Subject: Turning head for our shock absorber grinder

Hello,

We build grinding machines for the eye ends of shock absorber tubes and rods, about 50 a year. We need a turning head for them: a three-jaw air gripper that holds one end of the work and rotates it against the abrasive. Work weighs up to 5 kg and is 200 to 750 mm long; its far end lies on our supports.

The first finger set is for 60 to 70 mm. Other sets must go on from the front, without dismantling the head. Each finger should press with 330 N at 5 bar (6 bar at most). Grinding takes about 2 N m at 10 to 120 rpm, and the work, often oily, must not slip. We want 11 N m continuous at the spindle, 300 rpm at most, and a return to the same loading angle. The cabinet has a 200 V servo amplifier for 400 W.

The axis is 250 mm above our table. The table has four M8 threads, 64 mm across by 82 mm along the axis. A 25 mm hole for air and cables lies 78 mm right of the axis, 50 mm behind the front threads. Keep the table free for 150 mm behind the gripper's face, where the grit tray sits. Nothing that turns may pass 90 mm radius. Total length is 720 mm at most, and mass 18 kg, so that two fitters can lift it in.

A stop or power failure must not start a jaw stroke or release clamped work, and the spindle must not run on low air. Abrasive dust is everywhere.

We aim for €4,500 a head without the cabinet. We keep our own spares, so bought items must be catalogue standards and the rest made to our drawings. We have turning, milling and welding in house, and regular suppliers for castings, sheet metal, mouldings, printing, grinding, heat treatment and coating.

Regards,
Machine design, grinding systems

The designer's answer:

**What the grinding asks of the head**

Two torques matter. The spindle drive must give 11 N m, but the plain fingers can pass far less. Three fingers at 330 N on 60 mm work pass 3 × 330 × 0.15 × 0.03 = 4.5 N m dry, and 3.0 N m oily at a friction of 0.1. Grinding needs 2 N m. So the grip is sufficient only if the drive is held back while work is clamped.

The 5 kg work is taken in full at the fingers, 50 mm ahead of the gripper's face, although the supports share it.

**Where the air crosses into the turning part**

The gripper needs two air lines through a joint that turns without end. One option is a rotary union behind the bearings, which shortens the overhang. Its two air passages must then run through the spindle inside the bearings, so spindle and bearings grow and the spindle needs long drillings. The other option is a union round the spindle nose, between gripper and bearings. The grit tray keeps the pedestal at least 150 mm back anyway, and the union fills that space. I take the second.

The price is 217 mm from the gripper's face to the front bearing. The work's 50 N gives 50 × 245 = 12.3 N m where the 25 mm nose meets its collar, or 8 MPa.

**Motor in line**

A belt drive would save length, but adds side pull and another guard. In line, the head measures 637 mm from fingertips to motor end, inside 720, so the belt has no purpose. A direct-drive hollow motor would also work, but the cost aim favours a catalogue 400 W servo and planetary reducer: 1.27 × 10 × 0.9 = 11.4 N m, and 3,000 / 10 = 300 rpm. The reducer is rated at 15 N m and the jaw coupling at 16. The key on the 14 mm tail bears on 2 × 11 mm of hub: 11 / 0.007 / 22 = 71 MPa.

**Getting 330 N from 5 bar**

A 63 mm piston with a 16 mm stem pulls 2,916 mm² × 0.5 = 1,458 N. A wedge at 33° to the axis turns this into three radial forces. With 150 N lost in seals and a friction angle of 9.6°, each jaw gets 436 / tan 42.6° = 474 N. Guide friction leaves an estimated 355 N at the work. A 50 mm piston would leave about 200 N, so it is out.

The jaws travel 14.6 × tan 33° = 9.5 mm, which closes the fingers from 78 to 59 mm. A 20° wedge would press harder but needs 26 mm of piston stroke, and so a longer body and overhang.

Wedge and jaws are case-hardened 16MnCr5, because their hooked contact is short near the closed end. The body is anodised 6061-T6.

**Fingers that change from the front**

Each finger has a tenon in the jaw's 6 mm cross slot and one M5 screw from the front. The tenon takes the thrust and the screw the tilt. At the fingertip, 330 N on 86 mm against a 24 mm screw lever gives 1.2 kN, which an M5 carries (3.0 kN at yield even in soft stainless). The weakest section, at the root groove, is 12 × 13.5 mm: 330 × 73.5 / 365 = 66 MPa. The fingers are hardened and plated C45.

**Sealing a turning sleeve**

The union rotor is stainless 420 with a hardened, ground 40 mm track. Three PTFE glide rings separate the two air grooves. The housing rides on its own two thin bearings. Two side plates hang from a bridge and reach into rubber bushes, so they stop the housing turning without loading the spindle.

Seal drag is estimated at 1.2 to 1.8 N m including the shaft seal. With 2 N m for grinding that makes 3.8, so the drive limit while clamped is 4 N m. At most 4 − 1.2 = 2.8 N m then reaches the work, below the 3.0 that oily work holds.

**Bearings in abrasive dust**

Two sealed 7205 B angular-contact bearings stand back to back, 60 mm apart. Their pressure lines meet the axis 93 mm apart, which suits the overhang. The inner spacer is 0.02 mm shorter than the outer, so tightening the locknut gives a fixed preload. A lip seal runs on the 32 mm collar, and a turning flinger shrouds the bearing cap with 0.5 mm radial gap.

**Pedestal and mass**

A cast pedestal needs a pattern, which 50 a year hardly repays. I weld it from laser-cut and bent S235: foot, web, channel and rib. After welding, the sole and the head plate's pad are machined.

The head is mostly aluminium because of the 18 kg limit. The union housing alone is just under 1 kg; in steel it would be nearly 3, and the other large pieces grow in the same ratio. At this volume most are turned or milled from bar and plate, without tooling.

**Air, leads and what happens at a stop**

A bistable 5/2 valve sits behind the pedestal. With both coils dead it stays where it is, so no stroke starts, and clamped work stays clamped as long as the air stays on. A spring-return valve would move the jaws in one of the two cases. A pressure switch on the closing groove enables the spindle above 4.5 bar.

Blue 6 mm hoses run from the table hole to the valve and from there to the union. Two more turn with the head. A straight fitting and the hose's bend would come close to the 90 mm radius, so swivel elbows lay the hoses round the body, and the elbows reach 78 mm.

Motor, encoder, home switch, pressure switch and valve each have a lead with a plug, which ends in a box on the rear plate, and one harness goes down through the table. The encoder and a once-per-turn home flag give the loading angle.

**Building and servicing it**

The pedestal is bolted down first, then head plate and bearing housing. The spindle goes in with its bearings, followed by cap and flinger. The union is built aside, slid on the nose and drawn tight by one M8 screw. A notch in the flange's rim takes a spanner that holds the spindle. Bridge, side plates, adapter and gripper follow, then rear plate, reducer and motor. Last, the aligned head is dowelled to the table through two ears of the foot, where a long drill has a free path from above.

**Check against the brief**

- Work of 60 to 70 mm: met, range 59 to 78.
- 330 N a finger at 5 bar: 355 N estimated; to be tested. 6 bar: met, valve rated 8, fittings 10.
- 5 kg work: met on the spindle's stress: 8 MPa, doubled for the overhanging parts and tripled for the sharp shoulder, makes 48, and C45 bears about 250 in rotating bending. Stiffness at the fingers to be tested. Length of 200 to 750 mm: met, all ahead of the gripper.
- 300 rpm: met, 3,000 / 10, which covers 10 to 120. Amplifier: met by the 200 V, 400 W motor; encoder still to be matched. 11 N m: not shown; 11.4 N m at the spindle's driven end assumes a reducer efficiency of 0.9, which the supplier must confirm, and the seals leave about 9.6 N m at the gripper. If the buyer wants 11 there, the drive must grow. Seal heat at 300 rpm, 1.2 to 1.8 N m × 31.4 rad/s = 38 to 57 W, is to be tested.
- 2 N m without slip on oily work: not shown, as 2.8 N m against 3.0 rests on estimated drag and friction. At 4.5 bar the fingers give an estimated 315 N, which passes 2.8 N m to oily work and leaves no margin against the torque limit, so drag and friction must be measured, and limit and switch point set by them.
- Loading angle: met by encoder and home switch, within reducer and coupling play still to be measured.
- Axis height, thread pattern and table hole: met, 250 mm, 64 × 82 mm, and 78 mm right by 50 mm behind.
- Free table: met, the foot starts 173 mm back.
- Turning radius: 78 mm as drawn, inside 90; that the pilot-operated check valve also fits inside 90 is to be checked. Length: met, 637 mm.
- Mass: 15.1 kg estimated, without hoses and leads, which meets 18; to be weighed.
- Finger change from the front: met, one screw each.
- Stop and power failure: met by the valve, as long as the air stays on; not met if a power failure also takes the air, as the check valve in the cabinet's supply then holds it only until union and valve have leaked it off, and clamped work comes loose. Low air: met by the pressure switch; that the servo stops before the grip fades is to be tested.
- Dust: to be tested, above all in the jaws' open slots.
- Standard bought items: met for drive, bearings, seals and air parts; the ring magnet, the connector box and the M6 × 22 screws are still to be confirmed with suppliers. €4,500: not costed; quotes are needed.

One weak spot I don't accept: nothing mechanical holds the grip once air is lost; the servo only stops, and up to 5 kg of work can drop. Before release, a pilot-operated check valve with a hand release must lock the closing air in at the gripper, with finger force and torque limit worked out again and a test with the supply hose vented to show that the work stays clamped. The model doesn't have this valve yet: its place inside the 90 mm radius, its pilot line from the opening hose and its pressure loss have to be worked out. The fingers have 355 − 330 = 25 N in hand and lose 8 N with each 0.1 bar, so the valve may take 0.3 bar at most.

Two others stay open. The gripper's sensor slots are empty, so the controller sees pressure but not whether a workpiece is there: the machine must get a fixed sensor for it. And the union puts the work far ahead of the bearings: the buyer must name the abrasive's push, and the sag under it has to be worked out.

design.py (build123d, millimetres) builds the pieces and their assembly, and ends with product, the parts list, where each made piece names the folder of its shop programs. Its other words: bodies: what moves as one, the first standing still; joins: how the copies of a body hold; joints: a tree, each at 0 in the pose drawn; stops: copies that meet at the end of a range; loops: pins that close a linkage; couples: gears, screws, belts and cables; cables: drawn only; order: each copy with the way it comes from, and how far; show: about six seconds of the product at work; stands: false if it is held, hung or bolted down; mounted: what a wall, door or bench holds; along: threaded on before the wire is fixed; part_of: the larger machine; carries: the load of its use; yearly: how many are made in a year; spec: the ratings, loads, sizes and flows of such a product; turn: leaves its place by turning; aside: pushed off its place meanwhile; drives: what moves each axis; tools: tool points with their payload; unit: two parts of one bought reducer or screw. Part 1 of 3:

FILE: design.py
"""Turning head of a shock absorber grinder: a three-jaw pneumatic gripper on a servo spindle, fed through a rotary air union."""

import math

from build123d import *


# The spindle lies along y, and the gripper's face at y = 0. Round pieces are built about z, which points to the fingers.
TABLE_Z = 10.4  # the machine's table top: the four foot screws reach this far into it
CENTRE_HEIGHT = 250
AXIS_HEIGHT = TABLE_Z + CENTRE_HEIGHT
HEAD_ANGLE = 13  # of the first jaw, above the horizontal
EDGE = 0.5  # lead-in of bores, spigots and shaft ends
BREAK = 0.3  # broken edge at holes and on small pieces
DRILL_POINT = 140
RUN_OUT = 3  # pitches of tap drill under a blind thread
G18 = 9.728  # G1/8 pipe thread, ISO 228
THREADS = {3: (0.5, 2.5), 4: (0.7, 3.3), 5: (0.8, 4.2), 6: (1, 5), 8: (1.25, 6.8), 10: (1.5, 8.5), G18: (0.907, 8.8)}  # pitch, tap drill
CLEAR = {3: 3.4, 4: 4.5, 5: 5.5, 6: 6.6, 8: 9, 10: 11}
COUNTERBORE = {5: (10, 5.5), 6: (11, 6.5), 8: (14, 9)}  # diameter, depth
SPIGOT_PLAY = 0.03
PRESS = 0.02  # the seat of a pressed dowel is this much under size
REAM_SHORT = 0.5  # a blind dowel hole is drilled this much deeper than it is reamed, and the dowel stops on that step
PIN_PLAY = 0.1  # a pin that only clocks a piece on its spigot has this play in that piece
HOSE_D = 6

# Gripper body
BODY_D, BODY_LENGTH = 86, 70
FACE_D, TAPER_LENGTH = 79, 8
JAW_ANGLES = (0, 120, 240)
BOLT_ANGLES = (60, 180, 300)
NECK_WIDTH, NECK_DEPTH = 12, 8
FOOT_WIDTH, SLOT_DEPTH = 24, 20
MOUNT_R, MOUNT_POCKET_DEPTH = 38.5, 18
SENSOR_ANGLES = (40, 80, 160, 200)
SENSOR_D, SENSOR_R, SENSOR_NECK, SENSOR_FLARE_R = 4.5, 39, 3.5, 41
WEDGE_ROOM_D, WEDGE_ROOM_DEPTH, ARM_ROOM_R = 24, 28.5, 29  # the same bore takes the stem bush
BORE_D, BORE_ROOF, BORE_END = 63, 34, 54
COVER_SEAT_D, COVER_SEAT_LENGTH = 64, 4  # wider than the free piston ring, which so passes the rear port untouched
RECESS_D = 65  # H9 centring recess; wider than the free cover ring, which so passes the circlip groove untouched
RING_LEAD = 2  # length of the two 14 degree cones that lead these rings in
CLIP_GROOVE_D, CLIP_GROOVE_WIDTH, CLIP_THICK = 68, 2.65, 2.5  # DIN 472, 65 x 2.5
PORTS = ((282, 28), (320, 57.5))  # angle and depth behind the face: close, open
PORT_SEAT_R, PORT_SEAT_D, PORT_THREAD_DEPTH = 42.3, 12, 5.5
AIRWAY_D, AIRWAY_R = 2.5, 28
DOWEL_D, DOWEL_R, DOWEL_LENGTH, DOWEL_HOLE_DEPTH = 5, 38, 12, 8
DOWEL_ANGLES = (0, 120)  # of the adapter's front and rear dowel, each in a blind hole

# Centre cap
CAP_D, CAP_THICK, CAP_PLAY = 44, 2, 0.4
CAP_SCREW_R, CAP_THREAD_DEPTH, CAP_SINK_D = 17, 7, 5.8
NOTCH_R, NOTCH_WIDTH = 14, 12.6

# Jaws and fingers, standing open
JAW_STROKE = 9.5
JAW_PLAY, FOOT_SIDE_PLAY = 0.08, 0.3
JAW_INNER_R, JAW_MITRE = 15.5, 2.5  # the mitres let the three feet meet in the middle
JAW_STEP_R, JAW_OUTER_R = 24, 54
JAW_RISE, JAW_LOW = 4, 2.3  # its two top faces, before and behind the body's face
KEY_R, KEY_WIDTH, KEY_DEPTH = 39, 6, 2  # 6 H9 cross slot
INNER_SCREW_R, JAW_THREAD_DEPTH = 30, 9
OUTER_SCREW_R = 48  # second M5 of the jaw's face, for the sets that grip small work
FINGER_WIDTH, FINGER_LENGTH, FINGER_FOOT = 12, 86, 11
FINGER_GRIP_R = 39  # this set, for work of 60 to 70, closes from 78 to 59
FINGER_LEAD, FINGER_TIP_EDGE = 2, 1
FINGER_RELIEF = 1.5  # radius of the groove at the root, which lets square-cut work stay on the foot
FINGER_POCKET_D, FINGER_SEAT = 9.5, 4.5
TENON_PLAY, TENON_HEIGHT = 0.03, 1.7

# Wedge hook and piston
WEDGE_ANGLE = 33  # to the axis
PISTON_STROKE = 14.6
HOOK_R = 15  # where the pushing face meets the jaw's low top
HOOK_THICK, HOOK_PLAY, LIP_THICK = 3.5, 0.04, 4.5
HOOK_SLOT_WIDTH, THROAT_WIDTH = 12.4, 5.6
LIP_LEAD_AT, LIP_LEAD_ANGLE = 8.3, 15  # the lips' lead-in ends this far down the slope
ARM_WIDTH, ARM_R, ARM_FILLET, ARM_WEB, ARM_GROOVE = 11.6, 21.5, 10, 5, 5
WEDGE_TOP, WEDGE_HEIGHT = 2.3, 11
STEM_D, STEM_PLAY, STEM_THREAD_DEPTH, STEM_LEAD = 16, 0.06, 10, 1.3
BUSH_FLANGE_D, BUSH_FLANGE, BUSH_OVER = 28, 4.5, 0.04
BUSH_LIP_D, BUSH_LIP, STEM_GROOVE_D, STEM_GROOVE_WIDTH = 17, 1, 21, 3.15
PISTON_THICK, PISTON_PLAY, PISTON_RIM = 10, 0.12, 7
PISTON_STOP_DS, PISTON_STOP = (34, 26), 0.5  # front and rear
PISTON_CUP_D, PISTON_CUP, PISTON_SOCKET = 29, 4.8, 2.2  # the cup passes over the bush
PISTON_GROOVE_D, PISTON_GROOVE_AT, PISTON_GROOVE_WIDTH = 58.6, 2.3, 3.3  # squeezes a 2.5 cord by 12%
MAGNET_D, MAGNET_BORE, MAGNET_THICK, MAGNET_PLAY = 60, 50, 2.5, 0.1
COVER_THICK, COVER_PLAY = 6.5, 0.06
COVER_GROOVE_D, COVER_GROOVE_AT, COVER_GROOVE_WIDTH = 60.7, 1, 2.65  # squeezes a 2 cord by 17%
COVER_POCKET_D, COVER_POCKET_DEPTH = 14, 4.8
COVER_AT = BORE_ROOF + PISTON_THICK + PISTON_STROKE

# Adapter and rotary union
UNION_D = 102
ADAPTER_THICK = 18
ADAPTER_SPIGOT, ADAPTER_BORE = 2, 60
ADAPTER_SCREW_R = 44
ADAPTER_SCREW_ANGLES = tuple(a + side for a in BOLT_ANGLES for side in (-20, 20))
ROTOR_Y, ROTOR_FLANGE, ROTOR_LENGTH = BODY_LENGTH + ADAPTER_THICK, 18, 102
ROTOR_SPIGOT = 5
ROTOR_PORT_Y, PORT_BORE_D = 97, 5
PIPE_SEAT_R, PIPE_SEAT_D, PIPE_THREAD_DEPTH = 50.4, 15, 8.5
LOCK_ANGLE = 105  # of the spanner notch, and of the keys
SPANNER_WIDTH, SPANNER_LENGTH, SPANNER_DEPTH, SPANNER_CORNER = 8, 8.5, 4, 1.5  # notch that holds the spindle against the nose screw
SLEEVE_Y, ROTOR_SHOULDER_D, ROTOR_SHOULDER = ROTOR_Y + ROTOR_FLANGE, 49, 2
# The rotor steps down to the rear, so that no bearing touches the seals' track, and no seal a seat or the circlip groove
FRONT_THIN, REAR_THIN, THIN_BEARING_WIDTH = (45, 58), (35, 47), 7  # bore and outside of the bearings 6809 and 6807
REAR_THIN_BEARING_Y, UNION_END_PLAY = 178, 0.1
TRACK_D, TRACK_YS, TRACK_LEAD, TRACK_TAIL_D = 40, (116, 154), 4, 38  # with a 14 degree cone for the seals
SLEEVE_GROOVE_D, SLEEVE_GROOVE_WIDTH, SLEEVE_CLIP_THICK = 33, 1.6, 1.5  # DIN 471, 35 x 1.5
PASSAGES = ((60, 133), (240, 143))  # angle in the rotor and y of the ring groove
PASSAGE_R, PASSAGE_D, CROSS_HOLE_D = 16.5, 3.3, 3
FACE_RING_D, FACE_RING_DEPTH = 6, 0.75  # pocket for an O-ring 4 x 1 round each passage
PIN_D, PIN_LENGTH, PIN_AT, PIN_HOLE_DEPTH = 4, 10, (17.5, 330), 6.5  # keeps the passages of flange and rotor in line
STATOR_Y, STATOR_LENGTH, STATOR_BORE = 107, 62, 40.4
STATOR_PORT_ANGLES, GAUGE_ANGLE = (90, 245), 280
RING_GROOVE_D, RING_GROOVE_WIDTH = 46, 4
SEAL_YS, SEAL_GROOVE_D, SEAL_GROOVE_WIDTH = (128, 138, 148), 44.9, 2.2  # light series glide rings
FRONT_ROOM_D, LAND_YS, VENT_D, VENT_YS = 54, (123, 153), 3, (119, 160)  # leaking air leaves downward, before the bearings
STAY_X, STATOR_FLOAT, STATOR_FLAT_LENGTH = 50.5, 1, 17  # the housing stands clear of the side plates
STATOR_FLAT_X = STAY_X - STATOR_FLOAT
STAY_BUSH_D, STAY_BUSH_LENGTH, STAY_THREAD_DEPTH = 10, 10, 12
UNION_CAP_Y, UNION_CAP_THICK = STATOR_Y + STATOR_LENGTH, 20
UNION_PILOT_D, UNION_PILOT, UNION_PILOT_PLAY = 72, 2.5, 0.07
UNION_CAP_ROOM_D, UNION_CAP_LIP_D, UNION_CAP_LIP = 66, 44, 3
UNION_SCREW_R, UNION_THREAD_DEPTH = 43, 12
FLINGER_Y, FLINGER_D, FLINGER_THICK = ROTOR_Y + ROTOR_LENGTH, 101, 17
FLINGER_CUP_D, FLINGER_WEB = 81, 5  # runs 0.5 clear of the bearing cap
NOSE_WASHER_D, NOSE_WASHER_THICK = 32, 6

# Spindle and its bearings
SPINDLE_D, NOSE_Y, NOSE_THREAD_DEPTH = 25, 84, 21
NOSE_PLAY, JOURNAL_OVER, WAIST_D = 0.02, 0.01, 24.6  # nose g6, journals k6
COLLAR_D, COLLAR_Y = 32, FLINGER_Y + FLINGER_WEB
COLLAR_LEAD_D, COLLAR_LEAD = 30.5, 3  # cone for the shaft seal
# Two sealed angular-contact bearings 7205 B stand back to back, so that their lines of pressure meet the axis 93 apart
BEARING_D, BEARING_WIDTH, BEARING_Y, BEARING_SPAN = 52, 15, 217, 60
PRELOAD = 0.02  # the inner spacer is this much shorter than the outer: about 1 kN
NUT_Y = BEARING_Y + BEARING_SPAN + BEARING_WIDTH
NUT_PITCH, RELIEF_D, RELIEF_WIDTH, RELIEF_Y = 1.5, 22.7, 3, NUT_Y - 1  # M25 x 1.5
TAIL_D, TAIL_Y, TAIL_END_Y = 14, 304, 321
NOSE_KEY = (8, 7, 18, 4, 96)  # DIN 6885 A: width, height, length, depth in the shaft, y of its middle
TAIL_KEY = (5, 5, 16, 3, 313)  # DIN 6885 AB, its square end flush with the tail
NOSE_KEYWAY_R, TAIL_KEYWAY_R = 15.8, 9.3  # in the hubs, from the axis
INNER_SPACER_D, OUTER_SPACER_BORE, SPACER_PLAY = 32, 47, 0.1
FLAG_THICK, FLAG_HUB_D, FLAG_R, FLAG_WIDTH, FLAG_PLAY = 6, 30, 21, 12, 0.4
HUB_D, HUB_LENGTHS, CLAW_LENGTH, HUB_GAP = 30, (11, 18.5), 11.5, 13  # jaw coupling, size 14

# Bearing housing and head plate
HOUSING_Y, HOUSING_NOSE_D, HOUSING_BORE = 215, 80, 45
FLANGE_D, FLANGE_THICK = 108, 14
FLANGE_SCREW_R, FLANGE_SCREW_ANGLES, FLANGE_THREAD_DEPTH = 48, (30, 150, 210, 330), 13
PILOT_D, NECK_D, END_FLANGE_D, END_FLANGE_THICK = 84, 64, 83, 10
REAR_NECK_D, REAR_NECK_Y = 56, 296  # behind the bearings
DRIVE_PILOT_D, DRIVE_PILOT, DRIVE_SCREW_R = 50, 2.5, 35  # 60 mm servo frame: 50 pilot, 70 bolt circle
END_SCREW_R, HEAD_RELIEF_D, HEAD_RELIEF_DEPTH = 36.5, 10, 6
SWITCH_PORT_D, SWITCH_SEAT_D, SWITCH_SEAT_R = 16, 20, 26  # a grommet shuts the port round the home switch
BEARING_CAP_THICK, BEARING_CAP_BORE, CAP_BOLT_R, CAP_BOLT_DEPTH = 12, 38, 33.5, 11
SHAFT_SEAL_D, SHAFT_SEAL_WIDTH = 45, 7  # DIN 3760, 32 x 45 x 7
BEARING_CAP_GAP = 0.5  # the cap bears on the outer ring, not on the housing
HEAD_PLATE_Y, HEAD_PLATE_THICK, HEAD_PLATE_WIDTH, HEAD_PLATE_TOP = 243, 25, 108, 61
HEAD_PLATE_DROP, HEAD_PLATE_KNEE, HEAD_PLATE_WAIST = 100, 25, 56  # below the axis
LAP_SCREW_X, LAP_SCREW_DROPS = 34, (68, 89)
LAP_DOWEL_D, LAP_DOWEL_X, LAP_DOWEL_DROP, LAP_DOWEL_LENGTH = 6, 14, 78, 16
LAP_DOWEL_DEPTH = 6.5  # blind, in the web

# Bridge and side plates
BRIDGE_Y, BRIDGE_THICK, BRIDGE_EDGE = 147, 15, 0.8
BRIDGE_LENGTH = HEAD_PLATE_Y + HEAD_PLATE_THICK - BRIDGE_Y
GAP_WIDTH, GAP_LENGTH, GAP_RADIUS = 53, 89, 4.5
BRIDGE_SCREW_X, BRIDGE_THREAD_DEPTH = 27.5, 18
BRIDGE_SCREW_Y = HEAD_PLATE_Y + HEAD_PLATE_THICK / 2
STAY_Y, STAY_WIDTH, STAY_THICK, STAY_END, STAY_PLAY = 161, 15, 10, 10, 0.2
STAY_SPAN = HEAD_PLATE_TOP + BRIDGE_THICK / 2

# Pedestal
PEDESTAL_WIDTH, FOOT_Y, FOOT_THICK = 90, 173, 13
FOOT_LENGTH, FORK_WIDTH, FORK_LENGTH, FORK_RADIUS = 127, 44, 30, 9  # it ends in two ears
SOLE_RELIEF_LENGTH, SOLE_RELIEF_DEPTH = 80, 4  # the sole bears along its two rows of screws
FOOT_SCREW_X, FOOT_SCREW_YS = 32, (193, 275)
# The table is drilled and dowelled through the ears once the head is aligned: behind the head plate and beside the housing, nothing stands over them
FOOT_DOWEL_X, FOOT_DOWEL_Y, FOOT_DOWEL_LENGTH = 37, 291, 20
WEB_Y, WEB_THICK = 234, 10
WEB_HEIGHT = CENTRE_HEIGHT - HEAD_PLATE_WAIST - FOOT_THICK
CHANNEL_WIDTH, CHANNEL_DEPTH, CHANNEL_THICK, CHANNEL_RADIUS = 50, 21, 3, 3
CHANNEL_HEIGHT = WEB_HEIGHT  # the box section runs up past all four screws of the head plate
RIB_THICK, RIB_ROUND = 15, 4
RIB_HEIGHT, RIB_KNEE, RIB_TOP = 150, 80, 8
RIB_DEPTH = WEB_Y - CHANNEL_DEPTH - FOOT_Y
VALVE_Z, VALVE_SCREW_X, VALVE_SCREW_DROP = 85, 14, 9.5  # its screws pass between the lower ports
TABLE_HOLE = (78, 243)

# Rear plate and switch bracket
REAR_Y, REAR_THICK, REAR_RADIUS, REAR_CORNER, REAR_TOP_CORNER = 358, 6, 9, 8, 10
REAR_LEFT, REAR_DROP, REAR_TOP, REAR_FLANGE = 47, 47, 84, 32
REAR_RIGHT = 150
STUD_X, STUD_ZS = 98.5, (63.5, -34)
STUD_SEAT_D = 18  # spot face for the upper screw, at the root of the bend
EARTH_AT, TAG_THICK, TAG_LENGTH, TAG_RISE, EARTH_LEAD_D = (52, -35), 0.8, 16, 3, 4
BRACKET_X, BRACKET_THICK, BRACKET_RADIUS, BRACKET_TOP, BRACKET_CORNER = 72, 3, 3, 76, 12
BRACKET_RIGHT, SLOT_LENGTH, SLOT_X = 140, 28, 92
TAB_X, TAB_WIDTH, TAB_Y = 64, 64, 293
SWITCH_D, SWITCH_HOLE_D, SWITCH_GAP, SWITCH_LENGTH = 12, 12.5, 1, 65
SWITCH_THREAD, SWITCH_NUT_FLATS, SWITCH_NUT_THICK = 51, 17, 4
SWITCH_Y = TAIL_Y + FLAG_THICK / 2
BOX_X, BOX_Z, BOX_SCREW_X, BOX_LUG = 100, 15, 40, 5

# Bought drive: 10:1 planetary reducer and 400 W servo motor, 60 mm frame
FRAME, RATIO = 60, 10
REDUCER_Y, REDUCER_LENGTH, MOTOR_LENGTH, MOTOR_FLANGE = REAR_Y + REAR_THICK, 78, 105, 6
MOTOR_Y = REDUCER_Y + REDUCER_LENGTH
POWER_SOCKET_AT, ENCODER_SOCKET_AT = 64, 92  # behind the motor's flange

# Push-in elbows: from the seat to the hose's axis, and from the thread's axis to the collet
ELBOW_RISE, ELBOW_REACH = 20, 20
FLOW_CONTROL_RISE, FLOW_CONTROL_REACH = 17.5, 22

UP = (Align.CENTER, Align.CENTER, Align.MIN)
DOWN = (Align.CENTER, Align.CENTER, Align.MAX)
SLOPE = math.radians(WEDGE_ANGLE)
HOOK_PLANE = Plane((HOOK_R, 0, -JAW_LOW), x_dir=(math.cos(SLOPE), 0, math.sin(SLOPE)), z_dir=(math.sin(SLOPE), 0, -math.cos(SLOPE)))
LIP_LEAD_PLANE = Plane(HOOK_PLANE.location * Pos(-HOOK_THICK, 0, LIP_LEAD_AT) * Rot(0, LIP_LEAD_ANGLE, 0))


def polar(r, angle):
    return r * math.cos(math.radians(angle)), r * math.sin(math.radians(angle))


def chamfered(corners):
    """The points of a closed outline; a corner given as (a, b, c) is chamfered by c."""
    points = []
    for before, corner, after in zip(corners[-1:] + corners[:-1], corners, corners[1:] + corners[:1]):
        here = Vector(corner[:2])
        if len(corner) == 2:
            points.append(here)
        else:
            points += [here + (Vector(other[:2]) - here).normalized() * corner[2] for other in (before, after)]
    return [(p.X, p.Y) for p in points]


def outline(corners, plane=Plane.XZ):
    """A sketch of straight edges; on the default plane its corners are (radius, z)."""
    with BuildSketch(plane) as sketch:
        with BuildLine():
            Polyline(*chamfered(corners), close=True)
        make_face()
    return sketch.sketch


def band(inner_d, outer_d, front, width):
    """The section of a groove or plain ring."""
    return outline([(inner_d / 2, front), (outer_d / 2, front), (outer_d / 2, front - width), (inner_d / 2, front - width)])


def point_length(d):
    return d / 2 / math.tan(math.radians(DRILL_POINT / 2))


def pilot_depth(size, depth):
    return depth + RUN_OUT * THREADS[size][0]


def drilled(d, depth, lead=0):
    """A drilled hole down -z, with the drill's point."""
    mouth = [(d / 2 + lead, 0), (d / 2, -lead)] if lead else [(d / 2, 0)]
    with BuildPart() as hole:
        revolve(outline([(0, 0), *mouth, (d / 2, -depth), (0, -depth - point_length(d))]), Axis.Z)
    return hole.part


def tapped(size, depth):
    """A blind tapped hole down -z: lead-in, thread and the tap drill's run-out."""
    with BuildPart() as hole:
        add(drilled(THREADS[size][1], pilot_depth(size, depth)))
        revolve(outline([(0, 0), (size / 2 + BREAK, 0), (size / 2, -BREAK), (size / 2, -depth), (0, -depth)]), Axis.Z)
    return hole.part


def counterbored(size, depth):
    """The hole for a sunk cap screw, down -z."""
    with BuildPart() as hole:
        Cylinder(CLEAR[size] / 2, depth, align=DOWN)
        Cylinder(COUNTERBORE[size][0] / 2, COUNTERBORE[size][1], align=DOWN)
    return hole.part


def radial(angle, r, z):
    """A place on a round piece whose own z points away from the axis, and its x to the rear."""
    return Rot(0, 0, angle) * Pos(r, 0, z) * Rot(0, 90, 0)


def ring_of(r, angles, z=0, rear=False):
    """Places on a bolt circle, facing the front or the rear."""
    return [Pos(*polar(r, a), z) * Rot(180 * rear, 0, 0) for a in angles]


SQUARE, DIAGONAL = (0, 90, 180, 270), (45, 135, 225, 315)

# ---------------------------------------------------------------- gripper

BODY_SECTION = [
    (WEDGE_ROOM_D / 2, 0), (FACE_D / 2, 0), (BODY_D / 2, -TAPER_LENGTH), (BODY_D / 2, -BODY_LENGTH, EDGE), (RECESS_D / 2, -BODY_LENGTH, EDGE),
    (RECESS_D / 2, -COVER_AT - COVER_SEAT_LENGTH - RING_LEAD), (COVER_SEAT_D / 2, -COVER_AT - COVER_SEAT_LENGTH),
    (COVER_SEAT_D / 2, -BORE_END - RING_LEAD), (BORE_D / 2, -BORE_END), (BORE_D / 2, -BORE_ROOF), (WEDGE_ROOM_D / 2, -BORE_ROOF, EDGE)]
CLIP_AT = COVER_AT + COVER_THICK


def make_gripper_body():
    with BuildPart() as body:
        revolve(outline(BODY_SECTION), Axis.Z)
        revolve(band(BORE_D, CLIP_GROOVE_D, -CLIP_AT, CLIP_GROOVE_WIDTH), Axis.Z, mode=Mode.SUBTRACT)
        Cylinder(CAP_D / 2, CAP_THICK, align=DOWN, mode=Mode.SUBTRACT)
        # T-slots for the jaws, and under them the room of the wedge
        for width, top in ((NECK_WIDTH, 0), (FOOT_WIDTH, NECK_DEPTH)):
            with BuildSketch(Plane.XY.offset(-top)):
                with PolarLocations(BODY_D / 2, len(JAW_ANGLES)):
                    Rectangle(BODY_D, width)
            extrude(amount=top - SLOT_DEPTH, mode=Mode.SUBTRACT)
        with BuildSketch():
            with PolarLocations(ARM_ROOM_R / 2, len(JAW_ANGLES)):
                SlotOverall(ARM_ROOM_R, NECK_WIDTH)
        extrude(amount=-WEDGE_ROOM_DEPTH, mode=Mode.SUBTRACT)
        with Locations(*ring_of(CAP_SCREW_R, BOLT_ANGLES, -CAP_THICK)):
            add(tapped(3, CAP_THREAD_DEPTH), mode=Mode.SUBTRACT)
        with Locations(*ring_of(MOUNT_R, BOLT_ANGLES)):
            Cylinder(CLEAR[6] / 2, BODY_LENGTH, align=DOWN, mode=Mode.SUBTRACT)
        # The screws' pockets are open to the rim
        with BuildSketch():
            with PolarLocations(MOUNT_R + COUNTERBORE[6][0] / 2, len(BOLT_ANGLES), BOLT_ANGLES[0]):
                SlotOverall(2 * COUNTERBORE[6][0], COUNTERBORE[6][0])
        extrude(amount=-MOUNT_POCKET_DEPTH, mode=Mode.SUBTRACT)
        # C-slots for 4 mm round piston switches: a round channel behind two lips, flared at the mouth
        flare = BODY_D / 2 - SENSOR_FLARE_R
        with BuildSketch():
            for angle in SENSOR_ANGLES:
                with Locations(Rot(0, 0, angle)):
                    with Locations((SENSOR_R, 0)):
                        Circle(SENSOR_D / 2)
                        Rectangle(BODY_D / 2 - SENSOR_R, SENSOR_NECK, align=(Align.MIN, Align.CENTER))
                    Polygon((SENSOR_FLARE_R, -SENSOR_NECK / 2), (BODY_D / 2, -SENSOR_NECK / 2 - flare),
                            (BODY_D / 2, SENSOR_NECK / 2 + flare), (SENSOR_FLARE_R, SENSOR_NECK / 2), align=None)
        extrude(amount=-BODY_LENGTH, mode=Mode.SUBTRACT)
        # M5 ports; the closing one reaches the front of the bore through an airway in its roof
        with Locations(*[radial(angle, PORT_SEAT_R, -depth) for angle, depth in PORTS]):
            Cylinder(PORT_SEAT_D / 2, BODY_D / 2 - PORT_SEAT_R, align=UP, mode=Mode.SUBTRACT)
            add(tapped(5, PORT_THREAD_DEPTH), mode=Mode.SUBTRACT)
            add(drilled(AIRWAY_D, PORT_SEAT_R - AIRWAY_R + AIRWAY_D), mode=Mode.SUBTRACT)
        with Locations(*ring_of(AIRWAY_R, PORTS[0][:1], -BORE_ROOF, rear=True)):
            add(drilled(AIRWAY_D, BORE_ROOF - PORTS[0][1] + AIRWAY_D), mode=Mode.SUBTRACT)
        with Locations(*ring_of(DOWEL_R, DOWEL_ANGLES[:1], -BODY_LENGTH, rear=True)):
            add(drilled(DOWEL_D + PIN_PLAY, DOWEL_HOLE_DEPTH, BREAK), mode=Mode.SUBTRACT)
    return body.part


JAW_BACK, JAW_SHOULDER = SLOT_DEPTH - JAW_PLAY / 2, NECK_DEPTH + JAW_PLAY / 2
JAW_NECK, JAW_FOOT = NECK_WIDTH - JAW_PLAY, FOOT_WIDTH - FOOT_SIDE_PLAY
JAW_SIDE = [
    (JAW_INNER_R, -JAW_BACK), (JAW_OUTER_R, -JAW_BACK), (JAW_OUTER_R, JAW_RISE),
    (KEY_R + KEY_WIDTH / 2, JAW_RISE), (KEY_R + KEY_WIDTH / 2, JAW_RISE - KEY_DEPTH),
    (KEY_R - KEY_WIDTH / 2, JAW_RISE - KEY_DEPTH), (KEY_R - KEY_WIDTH / 2, JAW_RISE),
    (JAW_STEP_R, JAW_RISE), (JAW_STEP_R, -JAW_LOW), (JAW_INNER_R, -JAW_LOW)]
JAW_PLAN = [(JAW_INNER_R, -JAW_FOOT / 2, JAW_MITRE), (JAW_OUTER_R, -JAW_FOOT / 2), (JAW_OUTER_R, JAW_FOOT / 2), (JAW_INNER_R, JAW_FOOT / 2, JAW_MITRE)]


def make_jaw():
    with BuildPart() as jaw:
        extrude(outline(JAW_SIDE), amount=JAW_NECK / 2, both=True)
        chamfer(jaw.edges().filter_by(Axis.Z).group_by(Axis.X)[0], EDGE)
        extrude(outline(JAW_PLAN, Plane.XY.offset(-JAW_BACK)), amount=JAW_BACK - JAW_SHOULDER, dir=(0, 0, 1))
        chamfer(jaw.faces().sort_by(Axis.Z)[0].edges(), EDGE)
        # The slanted T-slot in which the wedge's head runs
        with BuildSketch(HOOK_PLANE):
            Rectangle(HOOK_THICK, HOOK_SLOT_WIDTH, align=(Align.MAX, Align.CENTER))
            Rectangle(HOOK_THICK + LIP_THICK, THROAT_WIDTH, align=(Align.MAX, Align.CENTER))
            with Locations((-HOOK_THICK - LIP_THICK, 0)):
                Rectangle(SLOT_DEPTH, FOOT_WIDTH, align=(Align.MAX, Align.CENTER))
        extrude(amount=2 * SLOT_DEPTH, both=True, mode=Mode.SUBTRACT)
        with Locations(LIP_LEAD_PLANE.location):
            Box(HOOK_THICK / 2, HOOK_SLOT_WIDTH, HOOK_THICK, align=(Align.MIN, Align.CENTER, Align.MAX), mode=Mode.SUBTRACT)
        with Locations(*[(r, 0, JAW_RISE) for r in (INNER_SCREW_R, OUTER_SCREW_R)]):
            add(tapped(5, JAW_THREAD_DEPTH), mode=Mode.SUBTRACT)
    return jaw.part


TENON = KEY_WIDTH - TENON_PLAY
FINGER_SIDE = [
    (JAW_STEP_R, 0), (KEY_R - TENON / 2, 0), (KEY_R - TENON / 2, -TENON_HEIGHT), (KEY_R + TENON / 2, -TENON_HEIGHT),
    (KEY_R + TENON / 2, 0), (JAW_OUTER_R, 0), (JAW_OUTER_R, FINGER_LENGTH, FINGER_TIP_EDGE),
    (FINGER_GRIP_R, FINGER_LENGTH, FINGER_LEAD), (FINGER_GRIP_R, FINGER_FOOT), (JAW_STEP_R, FINGER_FOOT, EDGE)]


def make_finger():
    """The tenon takes the grip's thrust, and one screw, from the front, its tilt."""
    with BuildPart() as finger:
        extrude(outline(FINGER_SIDE), amount=FINGER_WIDTH / 2, both=True)
        with BuildSketch(Plane.XZ):
            with Locations((FINGER_GRIP_R, FINGER_FOOT + FINGER_RELIEF)):
                Circle(FINGER_RELIEF)
        extrude(amount=FINGER_WIDTH / 2, both=True, mode=Mode.SUBTRACT)
        with Locations((INNER_SCREW_R, 0, 0)):
            Cylinder(CLEAR[5] / 2, FINGER_FOOT, align=UP, mode=Mode.SUBTRACT)
        with Locations((INNER_SCREW_R, 0, FINGER_SEAT)):
            Cylinder(FINGER_POCKET_D / 2, FINGER_FOOT, align=UP, mode=Mode.SUBTRACT)
    return finger.part


WEDGE_BACK, STEM_END, STEM_R = WEDGE_TOP + WEDGE_HEIGHT, BORE_ROOF + PISTON_CUP + PISTON_SOCKET, (STEM_D - STEM_PLAY) / 2
STEM_SECTION = [(0, -WEDGE_BACK), (STEM_R, -WEDGE_BACK), (STEM_R, STEM_LEAD - STEM_END), (STEM_R - EDGE, -STEM_END), (0, -STEM_END)]
GROOVE_REACH = 16  # of the grooves behind each T-head, sideways from the web


def wedge_star():
    with BuildSketch() as star:
        with PolarLocations(ARM_R / 2, len(JAW_ANGLES)):
            Rectangle(ARM_R, ARM_WIDTH)
        fillet(star.vertices().sort_by_distance((0, 0, 0))[:len(JAW_ANGLES)], ARM_FILLET)
    return star.sketch


def make_wedge():
    with BuildPart() as wedge:
        extrude(Pos(0, 0, -WEDGE_BACK) * wedge_star(), amount=WEDGE_HEIGHT)
        # Each arm ends in a slanted T-head: its outer face opens the jaw, its two inner faces close it
        for angle in JAW_ANGLES:
            with BuildSketch(Plane(Rot(0, 0, angle) * HOOK_PLANE.location)):
                with Locations((-HOOK_PLAY, 0)):
                    Rectangle(ARM_R, FOOT_WIDTH, align=(Align.MIN, Align.CENTER))
                with Locations(*[(HOOK_PLAY - HOOK_THICK, side * (ARM_WEB + GROOVE_REACH) / 2) for side in (-1, 1)]):
                    Rectangle(ARM_GROOVE, GROOVE_REACH, align=(Align.MAX, Align.CENTER))
            extrude(amount=2 * SLOT_DEPTH, both=True, mode=Mode.SUBTRACT)
            # Lead-in at both rear edges of the head
            with BuildSketch(Plane(Rot(0, 0, angle) * Plane.YZ.offset(HOOK_R).location)):
                with Locations(*[(side * ARM_WIDTH / 2, -WEDGE_BACK) for side in (-1, 1)]):
                    RegularPolygon(EDGE, 4)
            extrude(amount=ARM_R - HOOK_R, mode=Mode.SUBTRACT)
        revolve(outline(STEM_SECTION), Axis.Z)
        with Locations(Pos(0, 0, -STEM_END) * Rot(180, 0, 0)):
            add(tapped(6, STEM_THREAD_DEPTH), mode=Mode.SUBTRACT)
    return wedge.part


BUSH_R, BUSH_SEAT = (WEDGE_ROOM_D + BUSH_OVER) / 2, BORE_ROOF - WEDGE_ROOM_DEPTH
BUSH_LENGTH = BUSH_SEAT + BUSH_FLANGE
BUSH_SECTION = [
    (BUSH_LIP_D / 2, 0), (BUSH_R, 0, EDGE), (BUSH_R, -BUSH_SEAT), (BUSH_FLANGE_D / 2, -BUSH_SEAT), (BUSH_FLANGE_D / 2, -BUSH_LENGTH, BREAK),
    (STEM_D / 2, -BUSH_LENGTH, BREAK), (STEM_D / 2, -BUSH_LIP - 1), (BUSH_LIP_D / 2, -BUSH_LIP - 1)]


def make_stem_bush():
    """Guides the wedge. Its seal wipes the stem before the guide, which so runs in clean grease."""
    with BuildPart() as bush:
        revolve(outline(BUSH_SECTION), Axis.Z)
        revolve(band(STEM_D - 1, STEM_GROOVE_D, -BUSH_LIP, STEM_GROOVE_WIDTH), Axis.Z, mode=Mode.SUBTRACT)
    return bush.part


PISTON_R, PISTON_BACK, SKIRT_R = (BORE_D - PISTON_PLAY) / 2, PISTON_THICK - PISTON_STOP, (MAGNET_BORE - MAGNET_PLAY) / 2
SOCKET_FLOOR = PISTON_CUP + PISTON_SOCKET
PISTON_SECTION = [
    (PISTON_CUP_D / 2, 0, BREAK), (PISTON_STOP_DS[0] / 2, 0), (PISTON_STOP_DS[0] / 2, -PISTON_STOP), (PISTON_R, -PISTON_STOP, BREAK),
    (PISTON_R, -PISTON_RIM, BREAK), (SKIRT_R, -PISTON_RIM), (SKIRT_R, -PISTON_BACK, BREAK), (PISTON_STOP_DS[1] / 2, -PISTON_BACK),
    (PISTON_STOP_DS[1] / 2, -PISTON_THICK), (CLEAR[6] / 2, -PISTON_THICK), (CLEAR[6] / 2, -SOCKET_FLOOR), (STEM_D / 2, -SOCKET_FLOOR),
    (STEM_D / 2, -PISTON_CUP, BREAK), (PISTON_CUP_D / 2, -PISTON_CUP)]


def make_piston():
    with BuildPart() as piston:
        revolve(outline(PISTON_SECTION), Axis.Z)
        revolve(band(PISTON_GROOVE_D, BORE_D, -PISTON_GROOVE_AT, PISTON_GROOVE_WIDTH), Axis.Z, mode=Mode.SUBTRACT)
    return piston.part


COVER_NOSE_R, COVER_R = (COVER_SEAT_D - COVER_PLAY) / 2, (RECESS_D - COVER_PLAY) / 2
COVER_SECTION = [
    (0, -COVER_POCKET_DEPTH), (COVER_POCKET_D / 2, -COVER_POCKET_DEPTH), (COVER_POCKET_D / 2, 0, BREAK), (COVER_NOSE_R, 0, BREAK),
    (COVER_NOSE_R, -COVER_SEAT_LENGTH), (COVER_R, -COVER_SEAT_LENGTH - RING_LEAD), (COVER_R, -COVER_THICK, BREAK), (0, -COVER_THICK)]


def make_rear_cover():
    """Lies between the body's cone and the circlip."""
    with BuildPart() as cover:
        revolve(outline(COVER_SECTION), Axis.Z)
        revolve(band(COVER_GROOVE_D, RECESS_D, -COVER_GROOVE_AT, COVER_GROOVE_WIDTH), Axis.Z, mode=Mode.SUBTRACT)
    return cover.part


def make_centre_cap():
    with BuildPart() as cap:
        with BuildSketch():
            Circle((CAP_D - CAP_PLAY) / 2)
            with PolarLocations(NOTCH_R, len(JAW_ANGLES)):
                Rectangle(CAP_D, NOTCH_WIDTH, align=(Align.MIN, Align.CENTER), mode=Mode.SUBTRACT)
        extrude(amount=CAP_THICK)
        with Locations(*ring_of(CAP_SCREW_R, BOLT_ANGLES, CAP_THICK)):
            CounterSinkHole(CLEAR[3] / 2, CAP_SINK_D / 2, counter_sink_angle=90)
    return cap.part


# ---------------------------------------------------------------- adapter and rotary union

ADAPTER_SECTION = [
    (ADAPTER_BORE / 2, ADAPTER_SPIGOT, BREAK), ((RECESS_D - SPIGOT_PLAY) / 2, ADAPTER_SPIGOT, EDGE), ((RECESS_D - SPIGOT_PLAY) / 2, 0),
    (UNION_D / 2, 0, EDGE), (UNION_D / 2, -ADAPTER_THICK, EDGE), (ADAPTER_BORE / 2, -ADAPTER_THICK, EDGE)]


def make_adapter():
    with BuildPart() as adapter:
        revolve(outline(ADAPTER_SECTION), Axis.Z)
        with Locations(*ring_of(ADAPTER_SCREW_R, ADAPTER_SCREW_ANGLES)):
            add(counterbored(6, ADAPTER_THICK), mode=Mode.SUBTRACT)
        with Locations(*ring_of(MOUNT_R, BOLT_ANGLES)):
            add(drilled(6, ADAPTER_THICK, BREAK), mode=Mode.SUBTRACT)  # M6 through
        with Locations(*ring_of(DOWEL_R, DOWEL_ANGLES[:1]), *ring_of(DOWEL_R, DOWEL_ANGLES[1:], -ADAPTER_THICK, rear=True)):
            add(drilled(DOWEL_D - PRESS, DOWEL_LENGTH / 2 + REAM_SHORT, BREAK), mode=Mode.SUBTRACT)
    return adapter.part


PASSAGE_ANGLES = [angle for angle, _ in PASSAGES]
FLANGE_PASSAGE_DEPTH = SLEEVE_Y - ROTOR_PORT_Y + PORT_BORE_D / 2
ROTOR_FLANGE_SECTION = [
    (SPINDLE_D / 2, ROTOR_SPIGOT, EDGE), ((ADAPTER_BORE - SPIGOT_PLAY) / 2, ROTOR_SPIGOT, EDGE), ((ADAPTER_BORE - SPIGOT_PLAY) / 2, 0),
    (UNION_D / 2, 0, EDGE), (UNION_D / 2, -ROTOR_FLANGE, EDGE), (SPINDLE_D / 2, -ROTOR_FLANGE, BREAK)]


def make_rotor_flange():
    """Keyed on the spindle's nose; the nose screw clamps it on the union's rotor."""
    with BuildPart() as flange:
        revolve(outline(ROTOR_FLANGE_SECTION), Axis.Z)
        with BuildSketch(Plane.XY.offset(ROTOR_SPIGOT)):
            with Locations(Rot(0, 0, LOCK_ANGLE)):
                Rectangle(NOSE_KEYWAY_R, NOSE_KEY[0], align=(Align.MIN, Align.CENTER))
        extrude(amount=-ROTOR_SPIGOT - ROTOR_FLANGE, mode=Mode.SUBTRACT)
        with BuildSketch():
            with PolarLocations(UNION_D / 2, 1, LOCK_ANGLE):
                RectangleRounded(2 * SPANNER_DEPTH, SPANNER_WIDTH, SPANNER_CORNER)
        extrude(amount=-SPANNER_LENGTH, mode=Mode.SUBTRACT)
        # Each passage comes in at the rear face, inside an O-ring, and leaves by a port in the rim
        with Locations(*ring_of(PASSAGE_R, PASSAGE_ANGLES, -ROTOR_FLANGE, rear=True)):
            Cylinder(FACE_RING_D / 2, FACE_RING_DEPTH, align=DOWN, mode=Mode.SUBTRACT)
            add(drilled(PASSAGE_D, FLANGE_PASSAGE_DEPTH), mode=Mode.SUBTRACT)
        with Locations(*[radial(angle, PIPE_SEAT_R, ROTOR_Y - ROTOR_PORT_Y) for angle in PASSAGE_ANGLES]):
            Cylinder(PIPE_SEAT_D / 2, UNION_D / 2 - PIPE_SEAT_R, align=UP, mode=Mode.SUBTRACT)
            add(tapped(G18, PIPE_THREAD_DEPTH), mode=Mode.SUBTRACT)
            add(drilled(PORT_BORE_D, PIPE_SEAT_R - PASSAGE_R), mode=Mode.SUBTRACT)
        with Locations(*ring_of(ADAPTER_SCREW_R, ADAPTER_SCREW_ANGLES)):
            add(drilled(6, ROTOR_FLANGE, BREAK), mode=Mode.SUBTRACT)  # M6 through
        with Locations(*ring_of(DOWEL_R, DOWEL_ANGLES[1:])):
            add(drilled(DOWEL_D + PIN_PLAY, DOWEL_HOLE_DEPTH, BREAK), mode=Mode.SUBTRACT)
        with Locations(*ring_of(PIN_AT[0], PIN_AT[1:], -ROTOR_FLANGE, rear=True)):
            add(drilled(PIN_D - PRESS, PIN_LENGTH / 2 + REAM_SHORT, BREAK), mode=Mode.SUBTRACT)
    return flange.part


FRONT_THIN_BEARING_Y, SLEEVE_CLIP_Y = SLEEVE_Y + ROTOR_SHOULDER, REAR_THIN_BEARING_Y + THIN_BEARING_WIDTH
FRONT_SEAT_R, REAR_SEAT_R = (FRONT_THIN[0] + JOURNAL_OVER) / 2, (REAR_THIN[0] + JOURNAL_OVER) / 2  # k5: the turning rings are the tight ones
ROTOR_STATIONS = [
    (SPINDLE_D / 2, SLEEVE_Y, EDGE), (ROTOR_SHOULDER_D / 2, SLEEVE_Y, BREAK), (ROTOR_SHOULDER_D / 2, FRONT_THIN_BEARING_Y), (FRONT_SEAT_R, FRONT_THIN_BEARING_Y),
    (FRONT_SEAT_R, TRACK_YS[0], EDGE), (TRACK_D / 2, TRACK_YS[0]), (TRACK_D / 2, TRACK_YS[1]), (TRACK_TAIL_D / 2, TRACK_YS[1] + TRACK_LEAD),
    (TRACK_TAIL_D / 2, REAR_THIN_BEARING_Y), (REAR_SEAT_R, REAR_THIN_BEARING_Y), (REAR_SEAT_R, FLINGER_Y, EDGE), (SPINDLE_D / 2, FLINGER_Y, EDGE)]
ROTOR_SECTION = [(r, SLEEVE_Y - y, *edge) for r, y, *edge in ROTOR_STATIONS]


def make_union_rotor():
    """The seals' track is hardened, and plunge ground to Ra 0.2."""
    with BuildPart() as rotor:
        revolve(outline(ROTOR_SECTION), Axis.Z)
        revolve(band(SLEEVE_GROOVE_D, TRACK_D, SLEEVE_Y - SLEEVE_CLIP_Y, SLEEVE_GROOVE_WIDTH), Axis.Z, mode=Mode.SUBTRACT)
        # Each passage: a drilling from the front, and a cross hole under its ring groove, whose edge is broken for the seals
        for angle, groove_y in PASSAGES:
            with Locations(*ring_of(PASSAGE_R, (angle,))):
                add(drilled(PASSAGE_D, groove_y + CROSS_HOLE_D / 2 - SLEEVE_Y), mode=Mode.SUBTRACT)
            with Locations(radial(angle, TRACK_D / 2, SLEEVE_Y - groove_y)):
                add(drilled(CROSS_HOLE_D, TRACK_D / 2 - PASSAGE_R, BREAK), mode=Mode.SUBTRACT)
        with Locations(*ring_of(PIN_AT[0], PIN_AT[1:])):
            add(drilled(PIN_D + PIN_PLAY, PIN_HOLE_DEPTH, BREAK), mode=Mode.SUBTRACT)
    return rotor.part


STATOR_SEAT_Y = FRONT_THIN_BEARING_Y + THIN_BEARING_WIDTH
STATOR_STATIONS = [
    (FRONT_THIN[1] / 2, STATOR_Y, EDGE), (UNION_D / 2, STATOR_Y, EDGE), (UNION_D / 2, UNION_CAP_Y, EDGE), (UNION_PILOT_D / 2, UNION_CAP_Y, EDGE),
    (UNION_PILOT_D / 2, LAND_YS[1]), (STATOR_BORE / 2, LAND_YS[1], EDGE), (STATOR_BORE / 2, LAND_YS[0], EDGE), (FRONT_ROOM_D / 2, LAND_YS[0]),
    (FRONT_ROOM_D / 2, STATOR_SEAT_Y), (FRONT_THIN[1] / 2, STATOR_SEAT_Y)]
STATOR_SECTION = [(r, STATOR_Y - y, *edge) for r, y, *edge in STATOR_STATIONS]
STATOR_PORTS = [*zip(STATOR_PORT_ANGLES, (y for _, y in PASSAGES)), (GAUGE_ANGLE, PASSAGES[1][1])]  # open, close, pressure switch


def make_union_housing():
    """Rides on its two bearings, in H7 seats; the side plates only keep it from turning."""
    with BuildPart() as housing:
        revolve(outline(STATOR_SECTION), Axis.Z)
        for y in SEAL_YS:
            revolve(band(TRACK_D, SEAL_GROOVE_D, STATOR_Y - y + SEAL_GROOVE_WIDTH / 2, SEAL_GROOVE_WIDTH), Axis.Z, mode=Mode.SUBTRACT)
        for _, y in PASSAGES:
            revolve(band(TRACK_D, RING_GROOVE_D, STATOR_Y - y + RING_GROOVE_WIDTH / 2, RING_GROOVE_WIDTH), Axis.Z, mode=Mode.SUBTRACT)
        with Locations(*[radial(angle, PIPE_SEAT_R, STATOR_Y - y) for angle, y in STATOR_PORTS]):
            Cylinder(PIPE_SEAT_D / 2, UNION_D / 2 - PIPE_SEAT_R, align=UP, mode=Mode.SUBTRACT)
            add(tapped(G18, PIPE_THREAD_DEPTH), mode=Mode.SUBTRACT)
            add(drilled(PASSAGE_D, PIPE_SEAT_R - STATOR_BORE / 2), mode=Mode.SUBTRACT)
        with Locations(*[radial(GAUGE_ANGLE, UNION_D / 2, STATOR_Y - y) for y in VENT_YS]):
            Cylinder(VENT_D / 2, (UNION_D - STATOR_BORE) / 2, align=DOWN, mode=Mode.SUBTRACT)
        # Flats that clear the side plates, and the seats of the rubber bushes into which their lower screws reach
        for angle in (0, 180):
            with Locations(radial(angle, STATOR_FLAT_X, -STATOR_LENGTH)):
                Box(STATOR_FLAT_LENGTH, 2 * STAY_WIDTH, STAY_THICK, align=(Align.MAX, Align.CENTER, Align.MIN), mode=Mode.SUBTRACT)
            with Locations(radial(angle, STATOR_FLAT_X, STATOR_Y - STAY_Y)):
                Cylinder(STAY_BUSH_D / 2, STAY_BUSH_LENGTH + EDGE, align=DOWN, mode=Mode.SUBTRACT)
                add(drilled(STAY_BUSH_D, 2 * EDGE, EDGE), mode=Mode.SUBTRACT)
        with Locations(*ring_of(UNION_SCREW_R, DIAGONAL, -STATOR_LENGTH, rear=True)):
            add(tapped(5, UNION_THREAD_DEPTH), mode=Mode.SUBTRACT)
    return housing.part


UNION_CAP_SEAT = REAR_THIN_BEARING_Y - UNION_END_PLAY - UNION_CAP_Y
UNION_CAP_SECTION = [
    (UNION_CAP_ROOM_D / 2, UNION_PILOT, BREAK), ((UNION_PILOT_D - UNION_PILOT_PLAY) / 2, UNION_PILOT, EDGE), ((UNION_PILOT_D - UNION_PILOT_PLAY) / 2, 0),
    (UNION_D / 2, 0, EDGE), (UNION_D / 2, -UNION_CAP_THICK, EDGE), (UNION_CAP_ROOM_D / 2, -UNION_CAP_THICK, BREAK),
    (UNION_CAP_ROOM_D / 2, UNION_CAP_Y - SLEEVE_CLIP_Y), (REAR_THIN[1] / 2, UNION_CAP_Y - SLEEVE_CLIP_Y, EDGE), (REAR_THIN[1] / 2, -UNION_CAP_SEAT),
    (UNION_CAP_LIP_D / 2, -UNION_CAP_SEAT), (UNION_CAP_LIP_D / 2, UNION_CAP_LIP - UNION_CAP_SEAT), (UNION_CAP_ROOM_D / 2, UNION_CAP_LIP - UNION_CAP_SEAT)]


def make_union_cap():
    with BuildPart() as cap:
        revolve(outline(UNION_CAP_SECTION), Axis.Z)
        with Locations(*ring_of(UNION_SCREW_R, DIAGONAL, -UNION_CAP_THICK, rear=True)):
            add(counterbored(5, UNION_CAP_THICK), mode=Mode.SUBTRACT)
    return cap.part


FLINGER_SECTION = [
    (SPINDLE_D / 2, 0, EDGE), (FLINGER_D / 2, 0, EDGE), (FLINGER_D / 2, -FLINGER_THICK, EDGE), (FLINGER_CUP_D / 2, -FLINGER_THICK, EDGE),
    (FLINGER_CUP_D / 2, -FLINGER_WEB), (SPINDLE_D / 2, -FLINGER_WEB, EDGE)]


def make_flinger():
    """Turns with the spindle, and its rim shrouds the bearing cap against grit."""
    with BuildPart() as flinger:
        revolve(outline(FLINGER_SECTION), Axis.Z)
    return flinger.part


def ring_section(bore, outside, length, edge=EDGE):
    return [(bore / 2, 0, edge), (outside / 2, 0, edge), (outside / 2, -length, edge), (bore / 2, -length, edge)]


NOSE_WASHER_SECTION = [(CLEAR[8] / 2, 0), (NOSE_WASHER_D / 2, 0, 2 * EDGE), (NOSE_WASHER_D / 2, -NOSE_WASHER_THICK), (CLEAR[8] / 2, -NOSE_WASHER_THICK)]


def make_nose_washer():
    with BuildPart() as washer:
        revolve(outline(NOSE_WASHER_SECTION), Axis.Z)
    return washer.part


# ---------------------------------------------------------------- spindle and housing

NOSE_R, JOURNAL_R = (SPINDLE_D - NOSE_PLAY) / 2, (SPINDLE_D + JOURNAL_OVER) / 2
WAIST_YS = (BEARING_Y + BEARING_WIDTH + 1, BEARING_Y + BEARING_SPAN - 1)

SPINDLE_STATIONS = [
    (0, NOSE_Y), (NOSE_R, NOSE_Y, 2 * EDGE), (NOSE_R, COLLAR_Y), (COLLAR_LEAD_D / 2, COLLAR_Y), (COLLAR_D / 2, COLLAR_Y + COLLAR_LEAD), (COLLAR_D / 2, BEARING_Y, BREAK),
    (JOURNAL_R, BEARING_Y), (JOURNAL_R, WAIST_YS[0]), (WAIST_D / 2, WAIST_YS[0] + 1), (WAIST_D / 2, WAIST_YS[1] - 1), (JOURNAL_R, WAIST_YS[1]),
    (JOURNAL_R, RELIEF_Y), (SPINDLE_D / 2, RELIEF_Y + 1), (SPINDLE_D / 2, TAIL_Y, 2 * EDGE), ((TAIL_D - NOSE_PLAY) / 2, TAIL_Y),
    ((TAIL_D - NOSE_PLAY) / 2, TAIL_END_Y, EDGE), (0, TAIL_END_Y)]
SPINDLE_SECTION = [(r, NOSE_Y - y, *edge) for r, y, *edge in SPINDLE_STATIONS]
# Shaft, width, length, depth and middle of each keyway; the tail's runs out at the end
KEYWAYS = [(shaft_d, width, length + run_out, depth, y + run_out / 2)
           for shaft_d, (width, _, length, depth, y), run_out in ((SPINDLE_D, NOSE_KEY, 0), (TAIL_D, TAIL_KEY, TAIL_KEY[0]))]


def make_spindle():
    with BuildPart() as spindle:
        revolve(outline(SPINDLE_SECTION), Axis.Z)
        revolve(band(RELIEF_D, COLLAR_D, NOSE_Y - RELIEF_Y, RELIEF_WIDTH), Axis.Z, mode=Mode.SUBTRACT)
        for shaft_d, width, length, depth, y in KEYWAYS:
            with BuildSketch(radial(0, shaft_d / 2 - depth, NOSE_Y - y)):
                SlotOverall(length, width)
            extrude(amount=depth, mode=Mode.SUBTRACT)
        add(tapped(8, NOSE_THREAD_DEPTH), mode=Mode.SUBTRACT)
    return spindle.part


SPACER_LENGTH = BEARING_SPAN - BEARING_WIDTH
INNER_SPACER_SECTION = ring_section(SPINDLE_D + SPACER_PLAY, INNER_SPACER_D, SPACER_LENGTH - PRELOAD, BREAK)
OUTER_SPACER_SECTION = ring_section(OUTER_SPACER_BORE, BEARING_D - SPACER_PLAY, SPACER_LENGTH, BREAK)


def make_inner_spacer():
    with BuildPart() as spacer:
        revolve(outline(INNER_SPACER_SECTION), Axis.Z)
    return spacer.part


def make_outer_spacer():
    with BuildPart() as spacer:
        revolve(outline(OUTER_SPACER_SECTION), Axis.Z)
    return spacer.part


def make_home_flag():
    with BuildPart() as flag:
        with BuildSketch():
            Circle(FLAG_HUB_D / 2)
            Rectangle(FLAG_R, FLAG_WIDTH, align=(Align.MIN, Align.CENTER))
            Circle(FLAG_R, mode=Mode.INTERSECT)
            Circle((TAIL_D + FLAG_PLAY) / 2, mode=Mode.SUBTRACT)
            Rectangle(TAIL_KEYWAY_R, TAIL_KEY[0] + FLAG_PLAY, align=(Align.MIN, Align.CENTER), mode=Mode.SUBTRACT)
        extrude(amount=FLAG_THICK)
    return flag.part


FLANGE_Y, NECK_Y = HEAD_PLATE_Y - FLANGE_THICK, HEAD_PLATE_Y + HEAD_PLATE_THICK
END_FLANGE_Y, HOUSING_END_Y = REAR_Y - END_FLANGE_THICK, REAR_Y + DRIVE_PILOT
HOUSING_STATIONS = [
    (BEARING_D / 2, HOUSING_Y, EDGE), (HOUSING_NOSE_D / 2, HOUSING_Y, EDGE), (HOUSING_NOSE_D / 2, FLANGE_Y), (FLANGE_D / 2, FLANGE_Y, 2 * EDGE),
    (FLANGE_D / 2, HEAD_PLATE_Y, EDGE), ((PILOT_D - SPIGOT_PLAY) / 2, HEAD_PLATE_Y), ((PILOT_D - SPIGOT_PLAY) / 2, NECK_Y - 2),
    (END_FLANGE_D / 2, NECK_Y), (END_FLANGE_D / 2, REAR_Y, EDGE), ((DRIVE_PILOT_D - SPIGOT_PLAY) / 2, REAR_Y),
    ((DRIVE_PILOT_D - SPIGOT_PLAY) / 2, HOUSING_END_Y, EDGE), (HOUSING_BORE / 2, HOUSING_END_Y, BREAK), (HOUSING_BORE / 2, NUT_Y), (BEARING_D / 2, NUT_Y)]
HOUSING_SECTION = [(r, HOUSING_Y - y, *edge) for r, y, *edge in HOUSING_STATIONS]


def make_bearing_housing():
    with BuildPart() as housing:
        revolve(outline(HOUSING_SECTION), Axis.Z)
        revolve(band(NECK_D, PILOT_D, HOUSING_Y - NECK_Y, END_FLANGE_Y - NECK_Y), Axis.Z, mode=Mode.SUBTRACT)
        revolve(band(REAR_NECK_D, PILOT_D, HOUSING_Y - REAR_NECK_Y, END_FLANGE_Y - REAR_NECK_Y), Axis.Z, mode=Mode.SUBTRACT)
        with Locations(radial(0, SWITCH_SEAT_R, HOUSING_Y - SWITCH_Y)):
            Cylinder(SWITCH_SEAT_D / 2, REAR_NECK_D / 2 - SWITCH_SEAT_R, align=UP, mode=Mode.SUBTRACT)
            add(drilled(SWITCH_PORT_D, SWITCH_SEAT_R / 2, BREAK), mode=Mode.SUBTRACT)
        with Locations(*ring_of(CAP_BOLT_R, SQUARE)):
            add(tapped(5, CAP_BOLT_DEPTH), mode=Mode.SUBTRACT)
        with Locations(*ring_of(FLANGE_SCREW_R, FLANGE_SCREW_ANGLES, HOUSING_Y - FLANGE_Y)):
            Cylinder(CLEAR[6] / 2, FLANGE_THICK, align=DOWN, mode=Mode.SUBTRACT)
        with Locations(*ring_of(END_SCREW_R, SQUARE, HOUSING_Y - REAR_Y, rear=True)):
            add(drilled(5, END_FLANGE_THICK, BREAK), mode=Mode.SUBTRACT)  # M5 through
        with Locations(*ring_of(DRIVE_SCREW_R, DIAGONAL, HOUSING_Y - REAR_Y)):
            Cylinder(HEAD_RELIEF_D / 2, HEAD_RELIEF_DEPTH, align=UP, mode=Mode.SUBTRACT)
    return housing.part


BEARING_CAP_Y = HOUSING_Y - BEARING_CAP_GAP - BEARING_CAP_THICK
BEARING_CAP_LENGTH = BEARING_Y - BEARING_CAP_Y
BEARING_CAP_SECTION = [
    (SHAFT_SEAL_D / 2, 0, 2 * EDGE), (HOUSING_NOSE_D / 2, 0, EDGE), (HOUSING_NOSE_D / 2, -BEARING_CAP_THICK, EDGE),
    ((BEARING_D - SPACER_PLAY) / 2, -BEARING_CAP_THICK), ((BEARING_D - SPACER_PLAY) / 2, -BEARING_CAP_LENGTH, BREAK),
    (HOUSING_BORE / 2, -BEARING_CAP_LENGTH), (HOUSING_BORE / 2, -BEARING_CAP_THICK), (BEARING_CAP_BORE / 2, -BEARING_CAP_THICK, BREAK),
    (BEARING_CAP_BORE / 2, -SHAFT_SEAL_WIDTH), (SHAFT_SEAL_D / 2, -SHAFT_SEAL_WIDTH)]


def make_bearing_cap():
    with BuildPart() as cap:
        revolve(outline(BEARING_CAP_SECTION), Axis.Z)
        with Locations(*ring_of(CAP_BOLT_R, SQUARE)):
            add(counterbored(5, BEARING_CAP_THICK), mode=Mode.SUBTRACT)
    return cap.part


LAP_SCREWS = [(side * LAP_SCREW_X, -drop) for side in (-1, 1) for drop in LAP_SCREW_DROPS]
LAP_DOWELS = [(side * LAP_DOWEL_X, -LAP_DOWEL_DROP) for side in (-1, 1)]
HEAD_PLATE_HALF = [(PEDESTAL_WIDTH / 2, -HEAD_PLATE_DROP, 2), (PEDESTAL_WIDTH / 2, -HEAD_PLATE_WAIST), (HEAD_PLATE_WIDTH / 2, -HEAD_PLATE_KNEE), (HEAD_PLATE_WIDTH / 2, HEAD_PLATE_TOP)]
HEAD_PLATE_OUTLINE = HEAD_PLATE_HALF + [(-x, *rest) for x, *rest in reversed(HEAD_PLATE_HALF)]
